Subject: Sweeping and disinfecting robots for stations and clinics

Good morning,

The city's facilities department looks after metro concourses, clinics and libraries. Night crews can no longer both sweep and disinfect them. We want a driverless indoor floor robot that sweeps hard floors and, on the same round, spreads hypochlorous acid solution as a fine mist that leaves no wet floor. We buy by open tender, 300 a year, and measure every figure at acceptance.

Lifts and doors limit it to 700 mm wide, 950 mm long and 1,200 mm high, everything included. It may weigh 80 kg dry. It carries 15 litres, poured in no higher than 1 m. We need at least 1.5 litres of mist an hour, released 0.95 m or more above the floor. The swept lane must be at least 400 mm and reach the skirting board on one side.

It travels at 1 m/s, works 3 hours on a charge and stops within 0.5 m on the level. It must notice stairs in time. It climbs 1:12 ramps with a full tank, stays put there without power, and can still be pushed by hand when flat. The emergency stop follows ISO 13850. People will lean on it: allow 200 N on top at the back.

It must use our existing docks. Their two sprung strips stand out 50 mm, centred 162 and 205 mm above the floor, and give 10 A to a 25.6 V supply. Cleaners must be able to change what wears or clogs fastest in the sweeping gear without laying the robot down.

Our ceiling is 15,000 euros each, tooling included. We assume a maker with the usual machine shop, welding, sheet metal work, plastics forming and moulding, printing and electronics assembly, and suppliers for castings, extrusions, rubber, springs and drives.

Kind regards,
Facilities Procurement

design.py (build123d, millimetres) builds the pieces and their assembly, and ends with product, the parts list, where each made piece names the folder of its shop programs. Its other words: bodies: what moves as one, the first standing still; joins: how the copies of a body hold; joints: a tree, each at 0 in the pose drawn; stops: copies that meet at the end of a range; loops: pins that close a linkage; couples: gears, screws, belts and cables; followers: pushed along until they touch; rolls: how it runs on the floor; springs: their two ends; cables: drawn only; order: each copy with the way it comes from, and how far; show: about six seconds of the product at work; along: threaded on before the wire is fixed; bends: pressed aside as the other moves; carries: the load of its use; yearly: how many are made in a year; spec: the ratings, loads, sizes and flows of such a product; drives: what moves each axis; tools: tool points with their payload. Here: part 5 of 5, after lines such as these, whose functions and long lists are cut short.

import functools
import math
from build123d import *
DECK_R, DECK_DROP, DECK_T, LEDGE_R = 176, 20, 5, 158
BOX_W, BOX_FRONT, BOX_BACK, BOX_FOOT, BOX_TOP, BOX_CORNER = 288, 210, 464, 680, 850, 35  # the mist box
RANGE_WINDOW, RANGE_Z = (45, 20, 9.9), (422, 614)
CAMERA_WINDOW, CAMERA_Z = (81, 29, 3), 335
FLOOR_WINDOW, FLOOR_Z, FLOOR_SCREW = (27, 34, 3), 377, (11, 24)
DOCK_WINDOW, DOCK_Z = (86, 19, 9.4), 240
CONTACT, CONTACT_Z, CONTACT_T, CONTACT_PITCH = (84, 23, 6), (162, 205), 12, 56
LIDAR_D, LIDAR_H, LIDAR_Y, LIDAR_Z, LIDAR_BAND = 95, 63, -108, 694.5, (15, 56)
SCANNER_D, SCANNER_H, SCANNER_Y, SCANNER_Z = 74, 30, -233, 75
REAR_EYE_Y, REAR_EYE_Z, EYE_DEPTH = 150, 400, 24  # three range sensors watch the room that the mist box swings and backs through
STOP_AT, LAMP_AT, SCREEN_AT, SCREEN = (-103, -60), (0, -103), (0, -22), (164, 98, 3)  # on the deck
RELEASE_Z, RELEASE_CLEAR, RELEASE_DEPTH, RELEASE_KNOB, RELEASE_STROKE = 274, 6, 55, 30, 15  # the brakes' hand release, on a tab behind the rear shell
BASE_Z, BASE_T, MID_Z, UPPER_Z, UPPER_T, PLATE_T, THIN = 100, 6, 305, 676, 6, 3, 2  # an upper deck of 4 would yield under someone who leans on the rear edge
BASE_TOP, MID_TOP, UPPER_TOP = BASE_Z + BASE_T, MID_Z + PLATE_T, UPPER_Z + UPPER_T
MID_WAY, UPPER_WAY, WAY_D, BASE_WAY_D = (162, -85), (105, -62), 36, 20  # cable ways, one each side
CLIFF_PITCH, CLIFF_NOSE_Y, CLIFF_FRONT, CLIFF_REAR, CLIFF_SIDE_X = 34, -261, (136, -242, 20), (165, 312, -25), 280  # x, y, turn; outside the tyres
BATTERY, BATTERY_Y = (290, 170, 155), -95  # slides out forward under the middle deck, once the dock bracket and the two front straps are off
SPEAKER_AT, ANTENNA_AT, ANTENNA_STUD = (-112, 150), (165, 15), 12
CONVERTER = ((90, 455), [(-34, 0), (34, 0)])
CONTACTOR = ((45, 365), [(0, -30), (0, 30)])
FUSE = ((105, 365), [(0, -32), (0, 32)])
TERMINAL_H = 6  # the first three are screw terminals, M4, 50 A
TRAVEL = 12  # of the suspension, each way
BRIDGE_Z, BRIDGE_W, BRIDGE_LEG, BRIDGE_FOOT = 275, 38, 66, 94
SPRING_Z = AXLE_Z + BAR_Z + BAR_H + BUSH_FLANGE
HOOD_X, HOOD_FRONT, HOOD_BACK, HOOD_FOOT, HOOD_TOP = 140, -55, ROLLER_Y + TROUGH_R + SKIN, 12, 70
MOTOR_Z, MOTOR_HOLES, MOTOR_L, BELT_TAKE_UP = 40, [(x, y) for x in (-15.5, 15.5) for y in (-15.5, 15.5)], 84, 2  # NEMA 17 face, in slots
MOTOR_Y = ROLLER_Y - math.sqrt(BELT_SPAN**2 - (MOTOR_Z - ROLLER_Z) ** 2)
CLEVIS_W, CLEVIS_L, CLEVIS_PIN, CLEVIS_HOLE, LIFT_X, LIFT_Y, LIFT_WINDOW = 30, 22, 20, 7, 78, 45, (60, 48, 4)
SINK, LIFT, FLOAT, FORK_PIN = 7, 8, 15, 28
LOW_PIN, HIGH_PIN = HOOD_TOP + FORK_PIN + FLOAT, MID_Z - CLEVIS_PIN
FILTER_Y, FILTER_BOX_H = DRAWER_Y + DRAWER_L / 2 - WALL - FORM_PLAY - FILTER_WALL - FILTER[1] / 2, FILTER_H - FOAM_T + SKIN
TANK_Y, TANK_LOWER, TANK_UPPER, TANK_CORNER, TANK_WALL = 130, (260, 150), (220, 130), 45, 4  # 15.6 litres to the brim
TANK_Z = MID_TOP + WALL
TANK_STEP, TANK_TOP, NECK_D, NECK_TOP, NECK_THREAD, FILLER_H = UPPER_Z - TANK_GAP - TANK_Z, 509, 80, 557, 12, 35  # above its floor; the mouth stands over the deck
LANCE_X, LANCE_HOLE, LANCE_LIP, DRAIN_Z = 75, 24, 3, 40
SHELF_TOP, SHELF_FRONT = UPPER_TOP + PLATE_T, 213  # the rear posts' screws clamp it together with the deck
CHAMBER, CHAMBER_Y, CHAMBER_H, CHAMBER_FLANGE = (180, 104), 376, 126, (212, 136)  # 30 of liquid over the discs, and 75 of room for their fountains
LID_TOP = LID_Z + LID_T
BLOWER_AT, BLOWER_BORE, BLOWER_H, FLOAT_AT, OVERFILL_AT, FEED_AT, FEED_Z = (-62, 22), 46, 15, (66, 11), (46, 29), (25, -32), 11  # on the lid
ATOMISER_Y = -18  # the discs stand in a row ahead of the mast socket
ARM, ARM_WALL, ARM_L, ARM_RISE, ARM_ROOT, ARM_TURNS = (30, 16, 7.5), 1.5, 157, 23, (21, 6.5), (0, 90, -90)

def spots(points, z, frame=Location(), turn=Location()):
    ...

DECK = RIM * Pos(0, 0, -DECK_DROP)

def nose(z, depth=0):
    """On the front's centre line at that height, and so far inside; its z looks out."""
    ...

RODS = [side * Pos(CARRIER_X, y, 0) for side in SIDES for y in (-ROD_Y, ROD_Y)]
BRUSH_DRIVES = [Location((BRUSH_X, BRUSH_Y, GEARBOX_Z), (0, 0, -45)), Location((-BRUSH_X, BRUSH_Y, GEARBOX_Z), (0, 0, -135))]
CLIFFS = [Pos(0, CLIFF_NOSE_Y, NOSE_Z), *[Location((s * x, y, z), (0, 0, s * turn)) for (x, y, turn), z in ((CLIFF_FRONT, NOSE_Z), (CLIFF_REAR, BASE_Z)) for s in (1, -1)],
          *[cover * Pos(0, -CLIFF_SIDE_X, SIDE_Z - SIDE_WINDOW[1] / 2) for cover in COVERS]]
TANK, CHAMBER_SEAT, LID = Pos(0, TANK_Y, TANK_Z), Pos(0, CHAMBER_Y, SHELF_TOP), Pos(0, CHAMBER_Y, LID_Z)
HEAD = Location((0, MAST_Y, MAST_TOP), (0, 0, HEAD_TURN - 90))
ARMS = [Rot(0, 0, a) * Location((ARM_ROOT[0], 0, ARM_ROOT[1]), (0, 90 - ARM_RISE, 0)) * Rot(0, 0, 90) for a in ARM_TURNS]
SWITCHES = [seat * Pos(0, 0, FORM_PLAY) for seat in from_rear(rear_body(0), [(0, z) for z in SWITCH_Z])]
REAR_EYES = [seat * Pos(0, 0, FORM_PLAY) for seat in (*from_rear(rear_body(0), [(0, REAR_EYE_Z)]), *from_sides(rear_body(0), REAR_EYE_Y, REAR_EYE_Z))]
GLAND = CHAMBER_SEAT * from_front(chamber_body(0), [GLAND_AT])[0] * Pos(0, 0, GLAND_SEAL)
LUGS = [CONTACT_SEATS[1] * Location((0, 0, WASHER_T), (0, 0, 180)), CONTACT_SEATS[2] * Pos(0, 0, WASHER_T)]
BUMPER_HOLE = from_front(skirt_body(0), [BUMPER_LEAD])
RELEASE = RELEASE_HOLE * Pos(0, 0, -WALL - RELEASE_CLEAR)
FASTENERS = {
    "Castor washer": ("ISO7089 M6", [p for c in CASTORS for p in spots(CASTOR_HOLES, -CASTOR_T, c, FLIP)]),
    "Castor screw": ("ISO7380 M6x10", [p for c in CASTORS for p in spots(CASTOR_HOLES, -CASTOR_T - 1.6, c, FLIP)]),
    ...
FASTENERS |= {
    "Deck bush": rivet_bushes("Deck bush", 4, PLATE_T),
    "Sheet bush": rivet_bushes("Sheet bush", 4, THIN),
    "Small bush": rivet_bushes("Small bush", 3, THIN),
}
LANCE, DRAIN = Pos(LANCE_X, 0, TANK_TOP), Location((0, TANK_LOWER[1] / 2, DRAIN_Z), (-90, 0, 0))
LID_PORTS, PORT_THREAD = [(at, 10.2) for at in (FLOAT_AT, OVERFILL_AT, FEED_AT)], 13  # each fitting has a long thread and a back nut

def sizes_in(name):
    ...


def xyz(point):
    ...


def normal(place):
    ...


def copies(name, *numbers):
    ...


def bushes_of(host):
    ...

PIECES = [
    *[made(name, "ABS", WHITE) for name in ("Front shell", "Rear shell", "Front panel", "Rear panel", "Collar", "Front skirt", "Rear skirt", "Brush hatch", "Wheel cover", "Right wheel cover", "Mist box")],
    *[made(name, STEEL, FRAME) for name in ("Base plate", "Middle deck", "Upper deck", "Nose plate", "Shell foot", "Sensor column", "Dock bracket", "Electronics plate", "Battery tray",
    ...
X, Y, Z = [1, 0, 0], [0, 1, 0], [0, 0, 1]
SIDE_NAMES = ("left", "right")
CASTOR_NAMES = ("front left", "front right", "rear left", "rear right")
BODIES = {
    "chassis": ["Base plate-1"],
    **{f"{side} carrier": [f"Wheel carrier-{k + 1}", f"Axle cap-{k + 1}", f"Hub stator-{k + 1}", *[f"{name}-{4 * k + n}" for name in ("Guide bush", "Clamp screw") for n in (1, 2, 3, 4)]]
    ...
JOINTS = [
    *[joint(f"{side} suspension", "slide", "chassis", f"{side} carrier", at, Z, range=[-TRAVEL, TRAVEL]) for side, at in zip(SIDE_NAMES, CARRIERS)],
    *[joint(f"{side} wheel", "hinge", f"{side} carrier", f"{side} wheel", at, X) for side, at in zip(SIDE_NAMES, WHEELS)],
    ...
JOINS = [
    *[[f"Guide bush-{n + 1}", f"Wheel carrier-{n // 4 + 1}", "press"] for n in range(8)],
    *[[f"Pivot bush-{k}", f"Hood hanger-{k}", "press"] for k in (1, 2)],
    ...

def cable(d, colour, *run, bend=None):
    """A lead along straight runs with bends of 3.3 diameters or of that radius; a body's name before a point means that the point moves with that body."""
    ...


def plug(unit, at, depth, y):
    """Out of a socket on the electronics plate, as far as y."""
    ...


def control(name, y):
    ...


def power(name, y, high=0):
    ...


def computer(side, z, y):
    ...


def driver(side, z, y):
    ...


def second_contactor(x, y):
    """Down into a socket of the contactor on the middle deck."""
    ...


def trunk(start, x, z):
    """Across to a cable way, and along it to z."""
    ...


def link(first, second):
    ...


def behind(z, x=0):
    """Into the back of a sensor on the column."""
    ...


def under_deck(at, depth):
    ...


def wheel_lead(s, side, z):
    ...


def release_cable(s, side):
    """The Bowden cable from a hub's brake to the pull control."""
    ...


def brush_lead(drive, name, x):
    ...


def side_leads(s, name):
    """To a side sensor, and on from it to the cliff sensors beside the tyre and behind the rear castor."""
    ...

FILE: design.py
def rear_lead(s, eye):
    """From the middle rear sensor to one at the side."""
    start, end = [(seat * Pos(0, 0, 5 - EYE_DEPTH)).position for seat in (REAR_EYES[0], eye)]
    beside = eye.z_axis.direction.cross(Vector(0, 0, -s))
    return cable(3, "grey", start + (s * 10, 0, 0), start + (s * 26, 0, 0), (s * 42, 210, start.Z), (s * 110, 210, start.Z), end + beside * 35, end + beside * 10)


def dock_lead(colour, y, lug):
    end, corner = [(lug * Pos(x, 0, 2.8)).position for x in (17, CONTACT_PITCH / 2 + 8)]
    return cable(4, colour, *trunk(power("dock", y), corner.X, 296), (corner.X, -200, 296), (corner.X, -200, corner.Z), corner, end)


def to_nose(start, x, y, z):
    """Down through the middle deck, over the battery and down its front."""
    return [*trunk(start, x, 295), (x, y, 295), (x, y, z)]


def to_box(start, s, lane, z):
    """Up through the upper deck, round the tank and out through the rear shell."""
    return [*trunk(start, s * (UPPER_WAY[0] + lane), z), (s * 122, 40, z), (s * 122, 172, z), (s * 62, 226, z), (s * 62, 290, z)]


def to_rear(start, switch, depth):
    """Round the tank to a unit in the rear panel."""
    end = (switch * Pos(0, 0, -depth)).position
    return [*start, (-142, start[1].Y, start[1].Z), (-142, 40, start[1].Z), (-142, 110, end.Z), (-142, 168, end.Z), (-100, 210, end.Z), (-42, 210, end.Z), (-26, end.Y, end.Z), (-10, end.Y, end.Z)]


PLUS, MINUS, POLE_Y, POLE_Z = 45, -45, BATTERY_Y - 20, BASE_TOP + THIN + BATTERY[2] + 10
MID_X, MID_Y_WAY, UPPER_X, UPPER_Y_WAY = *MID_WAY, *UPPER_WAY
GLAND_OUT, GLAND_IN = (GLAND * Pos(0, 0, 45)).position, (GLAND * Pos(0, 0, -72)).position
FLOAT_TOPS, RELEASE_SWITCH = [seat.position for seat in spots([FLOAT_AT, OVERFILL_AT], PORT_THREAD, LID)], (RELEASE * Pos(0, 0, 15 - RELEASE_DEPTH)).position

# Battery rail, 25.6 V, 50 A fuse: feeds the contactors, and the power board by 6 mm2 leads on 50 A screw terminals. The dock contacts and the socket charge it at 10 A,
#   each through an ideal diode (0.3 W) and a 15 A fuse; the control board reads both inlets, and a charger in the socket holds the contactors open.
# Keyed rail, 25.6 V, 7.5 A: behind the key switch; feeds the converter, the control board's logic and, through a 1 A fuse on that board, the lamp and the contactors' coils.
# Switched rail, 25.6 V, 50 A: behind two contactors in series. Both coils run through the hand release's contact, and each through its own contact of the stop button and its own switch on the control board.
#   At each start that board closes them one at a time: if this rail comes alive, the other has welded, and the robot stays put.
#   Wheel driver, 2 x 30 A peak: phases, Hall sensors, encoder and brake coil (0.4 A) of each hub motor in one cable. It brakes electrically; when its supply is cut,
#   the spring brakes close. The hand release lifts both brakes without any supply, and its contact, in series with the stop button, keeps the drives dead until it is let go.
#   Control board, 10 A: brush motors 2 x 0.9 A, each with a shunt and a resettable fuse; roller motor 3.5 A, suction fan 1.2 A, lift actuator 1 A on a bridge,
#   blower 0.3 A, with a shunt by which its failure stops the atomiser, and pump 0.3 A through the overfill switch.
#   Power board, 10 A: atomiser 6 A, switched from the control board.
# 12 V, 10 A, from the converter: computer, and through it lidar (Ethernet), camera, scanner and screen (USB), speaker and antennas; CAN to driver and control board.
# 5 V, 1 A, from the control board: range, floor, dock, side, rear and cliff sensors on its bus; bumper, start button and both level switches on its inputs.
# The robot backs and turns on the spot at 0.3 m/s at most, from which it stops in 45.
# Each lead is drawn by itself; in the robot they are bundled and tied to the posts and decks beside each plug and grommet
CABLES = [
    cable(7, "red", (PLUS, POLE_Y, POLE_Z), (PLUS, POLE_Y, 349), *plug(FUSE, (0, -16), 28, -60)[::-1]),
    cable(7, "red", *plug(FUSE, (0, 16), 28, -50), *second_contactor(11, 8)),
    cable(7, "red", *link(second_contactor(-11, 8)[::-1], plug(CONTACTOR, (11, 8), 56, -70))),
    cable(7, "red", *link(plug(CONTACTOR, (-11, 8), 56, -70), driver(1, -44, -70))),
    cable(7, "black", (MINUS, POLE_Y, POLE_Z), (MINUS, POLE_Y, 571), *driver(1, -14, POLE_Y + 20)[::-1]),
    cable(5, "red", *link(plug(FUSE, (-3, 19), 28, -54), power("battery", -54, TERMINAL_H))),
    cable(5, "black", (MINUS + 5, POLE_Y + 6, POLE_Z), (MINUS + 5, POLE_Y + 6, 345), *power("return", -70, TERMINAL_H)[::-1]),
    cable(5, "red", *link(plug(CONTACTOR, (-14, 4), 56, -63), power("switched", -63, TERMINAL_H))),
    cable(3, "black", *link(control("coil", -57), plug(CONTACTOR, (0, -15), 56, -57))),
    cable(3, "black", *control("second coil", -57), *second_contactor(0, -15)),
    cable(5, "black", *link(power("control", -22), control("supply", -22))),
    cable(3, "grey", *link(power("mist", -18), control("mist", -18))),
    cable(4, "black", *link(power("converter", -42), plug(CONVERTER, (-10, -30), 36, -42))),
    cable(4, "black", *link(plug(CONVERTER, (10, -30), 36, -56), computer(1, -42, -56))),
    cable(3, "grey", *link(control("CAN", -52), computer(1, -34, -52))),
    cable(3, "grey", *link(computer(1, 34, -52), driver(-1, 44, -52))),
    cable(4, "black", *to_rear(power("key", -16), SWITCHES[0], 38)),
    cable(3, "grey", *to_rear(control("start", -16), SWITCHES[1], 30)),
    cable(5, "black", *to_rear(power("socket", -18), SWITCHES[2], 18)),
    dock_lead("black", -134, LUGS[0]), dock_lead("red", -128, LUGS[1]),
    # drives
    wheel_lead(1, "left", -28), wheel_lead(-1, "right", -42),
    brush_lead(BRUSH_DRIVES[0], "left brush", MID_X + 3), brush_lead(BRUSH_DRIVES[1], "right brush", -MID_X),
    cable(4, "black", *trunk(control("roller", MID_Y_WAY + 1), MID_X - 4, 84), (5, MID_Y_WAY + 1, 84), (5, MID_Y_WAY + 1, MOTOR_Z),
          ("roller head", (5, MOTOR_Y, MOTOR_Z)), ("roller head", (HOOD_X - THIN - MOTOR_L, MOTOR_Y, MOTOR_Z))),
    cable(3, "black", *trunk(control("lift", MID_Y_WAY - 8), MID_X - 8, 261), (MID_X - 8, 60, 261), ("actuator", (LIFT_X + 40, 72, 245)), ("actuator", (LIFT_X + 28, 60, 261)), ("actuator", (LIFT_X + 14, 60, 261))),
    cable(3, "black", *trunk(control("fan", MID_Y_WAY + 4), 6 - MID_X, 240), (6 - MID_X, 100, 240), (-80, 225, 240), (-80, 225, 122), (-80, FILTER_Y, 122), (-46, FILTER_Y, 122)),
    release_cable(1, "left"), release_cable(-1, "right"),
    cable(3, "grey", *trunk(control("stop", MID_Y_WAY - 8), -MID_X - 6, 278), (-MID_X - 6, 105, 278), RELEASE_SWITCH - (40, 0, 0), RELEASE_SWITCH - (10, 0, 0)),

    # mister
    cable(5, "black", *to_box(power("atomiser", UPPER_Y_WAY + 7), -1, 5, 730)[:-1], (GLAND_OUT.X, GLAND_OUT.Y, 730), GLAND_OUT, GLAND_IN, (GLAND_IN.X, GLAND_IN.Y, SHELF_TOP + 16),
          (GLAND_IN.X, CHAMBER_Y + ATOMISER_Y + 18, SHELF_TOP + 16)),
    cable(3, "black", *to_box(control("pump", UPPER_Y_WAY + 7), -1, -5, SHELF_TOP + 18), (-38, 290, SHELF_TOP + 18)),
    cable(3, "black", *to_box(control("blower", UPPER_Y_WAY), -1, 8, 716), (-62, 290, LID_TOP + 8), (-62, CHAMBER_Y + BLOWER_AT[1] - 25, LID_TOP + 8)),
    *[cable(3, "grey", *to_box(control("float", UPPER_Y_WAY + 8), 1, lane, z), (x, 290, z), (x, 290, 840), (x, top.Y - 24, 840), (top.X, top.Y, 840), top)
      for lane, z, x, top in zip((4, -1), (710, 716), (88, 84), FLOAT_TOPS)],
    cable(3, "grey", *trunk(control("lance", UPPER_Y_WAY + 3), UPPER_X - 6, 795), (LANCE_X, 50, 795), (LANCE_X, 50, TANK_Z + TANK_TOP + 5.5), (LANCE_X, TANK_Y - 13.5, TANK_Z + TANK_TOP + 5.5)),
    # deck
    cable(4, "grey", *trunk(control("stop", UPPER_Y_WAY - 7), -UPPER_X, 760), *under_deck(STOP_AT, 47)),
    cable(3, "black", *trunk(control("lamp", UPPER_Y_WAY - 3), UPPER_X + 8, 790), *under_deck(LAMP_AT, 25)),
    cable(4, "black", *trunk(computer(1, 26, UPPER_Y_WAY - 1), UPPER_X + 1, 780), *under_deck((50, SCREEN_AT[1]), DECK_T + 12)),
    # sensors
    cable(5, "blue", *trunk(computer(1, 16, UPPER_Y_WAY - 8), UPPER_X - 3, LIDAR_Z + 9), (UPPER_X - 35, -40, LIDAR_Z + 9), (0, -40, LIDAR_Z + 9), (0, LIDAR_Y + LIDAR_D / 2, LIDAR_Z + 9)),
    *[cable(2, "black", *computer(s, z, -50), (s * 128, -50, 668), (s * 128, -22, 668), (s * ANTENNA_AT[0], -15, 660),
            (s * ANTENNA_AT[0], ANTENNA_AT[1], 660), (s * ANTENNA_AT[0], ANTENNA_AT[1], UPPER_TOP - ANTENNA_STUD)) for s, z in ((1, 38), (-1, -14))],
    cable(4, "black", *computer(1, -18, -150), *behind(CAMERA_Z)),
    cable(3, "grey", *control("column", -130), *behind(RANGE_Z[1], 3)),
    *[cable(3, "grey", *behind(upper, -3)[::-1], *behind(lower, x)) for upper, lower, x in ((RANGE_Z[1], RANGE_Z[0], 3), (RANGE_Z[0], FLOOR_Z, 3))],
    cable(3, "grey", *behind(FLOOR_Z, -3)[::-1], (-10, -160, 340), (-10, -160, 295), (-10, -198, 295), *behind(DOCK_Z)),
    *side_leads(1, "left side"), *side_leads(-1, "right side"),
    cable(3, "grey", *to_rear(control("rear", -20), REAR_EYES[0], EYE_DEPTH - 3)), rear_lead(1, REAR_EYES[1]), rear_lead(-1, REAR_EYES[2]),
    cable(4, "black", *to_nose(computer(-1, -42, -150), 12, -208, SCANNER_Z + SCANNER_H)),
    # between the front castors, and ahead of the circles that they swivel in
    cable(3, "grey", *to_nose(control("nose", -142), -2, -193.5, 53), (-2, CLIFF_NOSE_Y + 8, 53)),
    *[cable(3, "grey", (s * 12.5, CLIFF_NOSE_Y, 52), (s * 76, CLIFF_NOSE_Y + 1, 52), *[(cliff * Pos(-s * x, 0, -10)).position for x in (30, 12.5)]) for s, cliff in zip((1, -1), CLIFFS[1:])],
    cable(3, "grey", *to_nose(control("bumper", -156), 2, -193.5, 40), (2, -250, 40), *[(BUMPER_HOLE[0] * Pos(0, 0, z)).position for z in (-14, 4)]),
    cable(3, "grey", *trunk(computer(-1, -30, MID_Y_WAY - 8), 8 - MID_X, 265), (8 - MID_X, 95, 265), (SPEAKER_AT[0], 95, 265), (SPEAKER_AT[0], 95, BASE_TOP + 13), (SPEAKER_AT[0], SPEAKER_AT[1] - 30, BASE_TOP + 13)),
]


def put(names, side=Z, travel=40, **more):
    """One step; a name without a number means its first copy."""
    return [{"put": [name if name[-1].isdigit() or name[0] == "@" else name + "-1" for name in ([names] if isinstance(names, str) else names)], "from": xyz(side), "travel": travel, **more}]


def driven(name, *numbers):
    """Drives those screws along their axes, a step for each direction."""
    steps = {}
    for copy in copies(name, *numbers):
        steps.setdefault(tuple(normal(FASTENERS[name][1][int(copy.rpartition("-")[2]) - 1])), []).append(copy)
    return [{"put": names, "from": list(side), "travel": sizes_in(FASTENERS[name][0])[-1] + 4 if "x" in FASTENERS[name][0].partition(" M")[2] else 15} for side, names in steps.items()]


def group(name, first, *steps):
    return [{"group": name, "steps": [{"put": [first]}, *[step for part in steps for step in part]]}]


LEFT, RIGHT, FRONT, REAR, BELOW = Vector(X), -Vector(X), -Vector(Y), Vector(Y), -Vector(Z)
OUT, RACK_OUT, DECK_UP = nose(0).z_axis.direction, FRONT, DECK.z_axis.direction
OUTWARD = (LEFT, RIGHT)


def bushed_sheet(name, host, *steps):
    """A group that begins with a sheet and its rivet bushes."""
    return group(name, host, *[driven(kind, *numbers) for kind, numbers in bushes_of(host).items()], *steps)


def drive_module(k):
    n, (a, b, c, d) = k + 1, range(4 * k + 1, 4 * k + 5)
    return [*group(f"drive {n}", f"Wheel carrier-{n}",
                   put(copies("Guide bush", a, c), Z, 15), put(copies("Guide bush", b, d), BELOW, 15),
                   put([f"Hub stator-{n}", f"Hub rotor-{n}", f"Tyre-{n}"], OUTWARD[k], 60), put(f"Axle cap-{n}", BELOW), driven("Clamp screw", a, b, c, d),
                   put(copies("Guide rod", 2 * k + 1, 2 * k + 2), Z, 80), put(copies("Suspension spring", 2 * k + 1, 2 * k + 2), Z, 90),
                   put(f"Suspension bridge-{n}", Z, 160), driven("Rod head screw", 2 * k + 1, 2 * k + 2)),
            *put(f"@drive {n}", Z, 300), *driven("Rod foot screw", 2 * k + 1, 2 * k + 2), *driven("Bridge screw", a, b, c, d)]


def brush_drive(k):
    n = k + 1
    return [*group(f"brush drive {n}", f"Brush cradle-{n}", put([f"Brush gearbox-{n}", f"Brush spindle-{n}"], Z, 100), driven("Gearbox screw", *range(4 * k + 1, 4 * k + 5))),
            *put(f"@brush drive {n}", BELOW, 110), *driven("Cradle screw", 2 * k + 1, 2 * k + 2)]


ORDER = [
    {"put": ["Base plate-1"]},
    *put(copies("Base grommet", 1, 2, 3, 4)), *put(copies("Lower post", 1, 2, 3, 4)), *driven("Lower post foot screw"), *put(copies("Cliff sensor", 4, 5), BELOW), *driven("Cliff screw", 7, 8, 9, 10),
    *[step for k in (1, 2, 3, 4) for step in put([f"Castor plate-{k}", f"Castor fork-{k}", f"Castor wheel-{k}"], BELOW)], *driven("Castor washer"), *driven("Castor screw"),
    *put(copies("Drawer rail", 1, 2), BELOW, 110), *driven("Rail screw"), *driven("Drawer stop"),
    # the roller head
    *group("drive end", "Roller shaft-1", *[put([f"Outer ring-{k}", f"Inner ring-{k}"], LEFT) for k in (1, 2)], put("Bearing housing", LEFT)),
    *group("shroud", "Roller shroud-1", put("Dowel", RIGHT, 15)),
    *group("throat", "Roller throat-1", put("Floor flap", LEFT, 290), put("Duct seal", REAR)),
    *[step for k in (0, 1) for step in group(f"hanger {k + 1}", f"Hood hanger-{k + 1}", put(f"Pivot bush-{k + 1}", -OUTWARD[k], 12))],
    *bushed_sheet("head", "Roller hood-1", put("Lift fork"), driven("Clevis screw", 1, 2), put(["Roller motor", "Roller motor shaft"], RIGHT, 35), driven("Motor screw"),
           put(copies("Gauge wheel", 1, 2), BELOW), put("Gauge axle-1", RIGHT, 30), put("Gauge axle-2", LEFT, 30), driven("Gauge nut"),
           put("@shroud", RIGHT, 290), driven("Shroud screw"), put("@throat", REAR), driven("Throat screw"), put("@drive end", LEFT), driven("Housing screw"),
           put("Motor pulley", LEFT), driven("Pinion set screw"), put("Roller pulley", LEFT), driven("Pulley set screw"),
           # The endless belt is slipped over the pulleys, and the motor's screws are tightened once it is taut
           [{"put": ["Belt-1"], "in_place": "wound"}], put("Belt guard", LEFT), put(copies("Guard screw"), LEFT, 45),
           put("@hanger 1", LEFT), put("@hanger 2", RIGHT), put("Pivot screw-1", LEFT), put("Pivot screw-2", RIGHT), driven("Pivot nut")),
    *put("@head", BELOW, 130), *driven("Hanger screw"),
    *put(["Actuator case", "Actuator rod"], Z, 240),
    *group("float pin", "Float pin-1", put("Float washer-1", RIGHT, 50)), *put("@float pin", LEFT, 50), *driven("Float washer", 2), *driven("Clevis nut", 1),
    *put("Suction fan"), *driven("Fan screw"),
    *group("drawer", "Dust drawer-1", put("Drawer seal"), driven("Handle washer"), put("Drawer handle", REAR), driven("Handle screw"), put("Filter box"), put("Dust filter")),
    *put("@drawer", REAR, 300), *put(["Catch body", "Catch ball"]), *driven("Catch nut"),
    # drives, nose and battery tray
    *drive_module(0), *drive_module(1), *brush_drive(0), *brush_drive(1),
    *driven("Nose standoff"),
    *bushed_sheet("nose", "Nose plate-1", put("Nose grommet"), put("Scanner"), driven("Scanner screw"), put(copies("Cliff sensor", 1, 2, 3), BELOW), driven("Cliff screw", *range(1, 7)), driven("Skirt peg")),
    *put("@nose", BELOW, 110), *driven("Nose screw"),
    *[step for k in (1, 2, 3, 4) for step in group(f"strap {k}", f"Battery strap-{k}", put(f"Battery pad-{k}", BELOW, 10))],
    *put("Battery tray", Z, 220), *put("@strap 1", Z, 220), *put("@strap 2", Z, 220), *driven("Strap screw", 1, 2),
    *[step for k in (1, 2) for step in (*bushed_sheet(f"foot {k}", f"Shell foot-{k}"), *put(f"@foot {k}", Z, 220))],
    *driven("Foot screw"), *put("Speaker", Z, 220), *driven("Speaker screw"),
    # the middle deck
    *group("contacts", "Contact block-1", put(copies("Contact sleeve"), OUT, 20), put(copies("Charging contact", 1, 2), OUT), driven("Contact washer"), put(copies("Ring lug", 1, 2), -OUT, 15),
           driven("Contact screw")),
    *group("dock", "Dock bracket-1", put("@contacts", OUT), driven("Block screw"), put("Dock receiver", OUT), driven("Dock screw")),
    *bushed_sheet("column", "Sensor column-1", put([*copies("Range sensor", 1, 2), "Depth camera", "Floor sensor"], OUT), driven("Sensor screw")),
    *bushed_sheet("middle deck", "Middle deck-1", put(copies("Upper post", 1, 2, 3, 4)), driven("Upper post foot screw"), put(copies("Grommet", 1, 2)), put("Clevis", BELOW), driven("Clevis screw", 3, 4),
           put(copies("Side sensor", 1, 2), BELOW), driven("Side sensor screw"), put(copies("Cliff sensor", 6, 7), BELOW), driven("Cliff screw", *range(11, 15)),
           put("Contactor-2"), driven("Second contactor screw"),
           put(["Release body", "Release knob"], RELEASE.z_axis.direction, 70), put("Panel nut-9", -RELEASE.z_axis.direction, 65)),
    *put("@middle deck", Z, 200), *driven("Lower post head screw"), *put("Clevis pin-1", LEFT, 45), *driven("Clevis nut", 2),
    # the battery goes in the way that it comes out in service
    *put("Battery", FRONT, 280), *put("@strap 3", FRONT, 90), *put("@strap 4", FRONT, 90), *driven("Strap screw", 3, 4),
    *put("@column"), {"put": ["@dock"], "path": [[66, 0, 0], [0, -120, 0]]}, *driven("Column foot screw"),
    *bushed_sheet("rack", "Electronics plate-1", put(["Computer", "Wheel driver", "Converter", "Contactor", "Main fuse"], RACK_OUT), driven("Unit screw"), driven("Board standoff"),
           put(["Control board", "Power board"], RACK_OUT), driven("Board screw")),
    *put("@rack", Z, 400), *driven("Rack foot screw"),
    *group("tray", "Drip tray-1", put("Drain fitting-2"), put("Gland nut-3", BELOW)), *put("@tray", Z, 400), *driven("Tray washer"), *driven("Tray screw"), {"put": ["Tray hose-1"], "in_place": "threaded"},
    *group("tank", "Tank-1", put("Filler neck"), put("Drain port", REAR), put("Lance grommet"), put("Suction lance", Z, 530)), *put("@tank", Z, 400),
    # the upper deck
    *group("upper deck", "Upper deck-1", put(copies("Upper grommet", 1, 2)), driven("Lidar spacer"), put(["Lidar foot", "Lidar window", "Lidar cap"]), driven("Lidar screw"), put(copies("Antenna", 1, 2)),
           driven("Antenna nut"), put(copies("Tank pad", 1, 2), BELOW)),
    *put("@upper deck", Z, 260), *driven("Upper post head screw", 1, 2), *driven("Column head screw"), *driven("Rack head screw"),
    # covers
    *put("Front shell", FRONT, 320), *driven("Front shell screw"),
    *group("front skirt", "Front skirt-1", put("Bumper", FRONT, 70)), *put("@front skirt", FRONT, 220), *driven("Skirt screw"),
    # the mister
    *group("lid", "Chamber lid-1", put("Overfill switch", BELOW, 20), driven("Fitting nut", 2), put("Float switch", BELOW, 15), driven("Fitting nut", 1), put("Feed fitting"), driven("Fitting nut", 3),
           put("Mast socket"), put("Blower"), driven("Blower screw"), put("Mast")),
    *group("chamber", "Mist chamber-1", put("Gland", GLAND.z_axis.direction, 20), put("Gland nut-1", -GLAND.z_axis.direction, 20), put("Chamber drain")),
    *bushed_sheet("mister", "Mist shelf-1", driven("Chamber standoff"), put("@chamber", Z, 160), put(copies("Floor seal", 1, 2), Z, 140), put("Atomiser", Z, 140), driven("Atomiser screw"),
                  put("Lid gasket"), driven("Lid spacer"), put("@lid", Z, 105), driven("Lid screw"), put("Pump", FRONT, 60), driven("Pump screw"), [{"put": ["Feed hose-1"], "in_place": "threaded"}]),
    {"put": ["@mister"], "path": [[0, 0, 5], [0, 120, 0]]}, *driven("Shelf screw"), *driven("Shelf nut"), *driven("Upper post head screw", 3, 4),
    {"put": ["Suction hose-1"], "in_place": "threaded"},
    *group("top", "Collar-1", put("Deck", DECK_UP), put("Screen", -DECK_UP), put(["Stop body", "Stop head"], DECK_UP, 60), put(["Lamp foot", "Lamp cap"], DECK_UP, 60), put(copies("Panel nut", 1, 2), -DECK_UP, 50),
           put("Filler seal", DECK_UP), put("Drain fitting-1", DECK_UP), put("Gland nut-2", -DECK_UP)),
    *put("@top", Z, 160), *driven("Collar screw"), {"put": ["Deck hose-1"], "in_place": "threaded"}, *put("Mist box", Z, 330), *driven("Box washer"), *driven("Box screw"), *put("Filler cap"),
    *group("nozzle", "Nozzle hub-1", *[put(f"Nozzle arm-{k}", (HEAD * arm).z_axis.direction, 20) for k, arm in enumerate(ARMS, 1)], put(copies("Head seal", 1, 2), BELOW, 30)), *put("@nozzle"),
    # last of all, what comes off in service
    *group("rear shell", "Rear shell-1", *[step for k in (2, 3) for step in (put(f"Rear sensor-{k}", REAR_EYES[k - 1].z_axis.direction), put(f"Panel nut-{k + 5}", -REAR_EYES[k - 1].z_axis.direction))]),
    *put("@rear shell", REAR, 320), *driven("Rear shell screw"), *put("Rear skirt", REAR, 300), *driven("Rear skirt screw"),
    *put("Wheel cover", LEFT, 120), *put("Right wheel cover", RIGHT, 120), *driven("Cover screw"),
    *group("roller", "End cover-1", put("Idler pin", LEFT), driven("Idler screw"), put(["Outer ring-3", "Inner ring-3"], LEFT), put("Roller brush", LEFT)),
    *put("@roller", RIGHT, 440), *put("Brush screw", RIGHT, 160), *put("Brush hatch", RIGHT), *driven("Thumb screw"),
    *put("Front panel", OUT), *driven("Panel screw"), *driven("Window screw"),
    *group("rear panel", "Rear panel-1", *[put(name, switch.z_axis.direction, 60) for name, switch in zip(("Key switch", "Start button", "Charge socket", "Rear sensor"), (*SWITCHES, REAR_EYES[0]))],
           put(copies("Panel nut", 3, 4, 5, 6), -SWITCHES[0].z_axis.direction, 50)),
    *put("@rear panel", REAR, 70), *driven("Rear panel screw"),
    *put("Side brush", BELOW), *driven("Brush set screw"),
]

product = {
    "name": "Sweeping and disinfection misting robot",
    "yearly": 300,
    "pieces": {name: piece for entry in PIECES for name, piece in entry.items()},
    "bodies": BODIES,
    "joins": JOINS,
    "joints": JOINTS,
    "stops": [
        *[{"joint": f"{side} suspension", "at": -TRAVEL, "between": [f"Guide bush-{4 * k + 2}", "Base plate-1"]} for k, side in enumerate(SIDE_NAMES)],
        *[{"joint": f"{side} suspension", "at": TRAVEL, "between": [f"Guide bush-{4 * k + 1}", f"Guide rod-{2 * k + 1}"]} for k, side in enumerate(SIDE_NAMES)],
        *[{"joint": "head float.slide", "at": at, "between": ["Float pin-1", "Lift fork-1"]} for at in (0, FLOAT)],
        {"joint": "drawer", "at": 0, "between": ["Dust drawer-1", "Drawer stop-1"]},
        {"joint": "stop button", "at": 5, "between": ["Stop head-1", "Stop body-1"]},
    ],
    "loops": [{"between": ["actuator rod", "lift pin"], "at": [LIFT_X, LIFT_Y, LOW_PIN], "axis": X}],
    "couples": [{"follows": "roller motor", "drive": "roller", "between": ["Motor pulley-1", "Roller pulley-1"], "belt": "Belt-1"}],
    "bends": [["Duct seal-1", "Dust drawer-1"]],
    "followers": [{"joint": "catch", "between": ["Catch ball-1", "Dust drawer-1"], "toward": -1}],
    "springs": [{"copy": f"Suspension spring-{k + 1}", "from": [f"{SIDE_NAMES[k // 2]} carrier", xyz(rod * Pos(0, 0, SPRING_Z))], "to": ["chassis", xyz(rod * Pos(0, 0, BRIDGE_Z))]} for k, rod in enumerate(RODS)],
    "rolls": {"along": [0, -1, 0], "wheels": [*[[f"{side} wheel", f"Tyre-{k}"] for k, side in enumerate(SIDE_NAMES, 1)], *[[f"{corner} castor", f"Castor wheel-{k}"] for k, corner in enumerate(CASTOR_NAMES, 1)],
                                             *[[f"{side} gauge wheel", f"Gauge wheel-{k}"] for k, side in enumerate(SIDE_NAMES, 1)]]},
    "drives": [
        *[{"joint": f"{side} wheel", "by": [f"Hub stator-{k}", f"Hub rotor-{k}"], "rated": 7, "peak": 18, "speed": 630, "brake": True} for k, side in enumerate(SIDE_NAMES, 1)],
        *[{"joint": name, "by": [f"Brush gearbox-{k}", f"Brush spindle-{k}"], "rated": 1, "peak": 2.5, "speed": 480} for k, name in enumerate(("left spindle", "side brush"), 1)],
        {"joint": "roller", "by": ["Roller motor-1", "Roller motor shaft-1"], "rated": 0.5, "peak": 1, "speed": 6000},
        {"joint": "roller lift", "by": ["Actuator case-1", "Actuator rod-1"], "rated": 200, "peak": 250, "speed": 10},
    ],
    "tools": [{"on": "Tank-1", "at": [0, TANK_Y, 520], "payload_kg": 15}],
    "carries": [{"on": ["Tank-1"], "newtons": 150}],
    "cables": CABLES,
    "order": ORDER,
    "show": [
        {"move": {"roller lift": LIFT, "head float.slide": 0, "nozzle": -30}, "seconds": 1},
        {"move": {"roller lift": 0, "head float.slide": 0, "nozzle": 0}, "seconds": 0.7},
        {"move": {"roller lift": -SINK, "head float.slide": SINK}, "seconds": 0.3},
        {"move": {"roll": 900, "side brush": 1800, "left spindle": -1800, "roller": 3600}, "seconds": 3, "steady": True},
        {"move": {"drawer": 120}, "seconds": 1},
    ],
    "spec": {
        "grams": 67000, "volts": 25.6, "watts": 320, "run_hours": 3,
        "loads": [{"on": "Mist box-1", "newtons": 200, "way": [0, 0, -1], "at": [0, CHAMBER_Y - 40, BOX_TOP]}],  # someone leans on it
        "flows": [{"of": "water", "bar": 0.3, "in": xyz(TANK * LANCE * Pos(0, 0, 16 - TANK_TOP)), "out": xyz(LID * Pos(*FEED_AT, 2)), "bore": 4},
                  {"of": "air", "bar": 0.002, "in": xyz(LID * Pos(*BLOWER_AT, 2)), "out": xyz(HEAD * ARMS[0] * Pos(0, 0, ARM_L - 4)), "bore": 10}],
    },
}
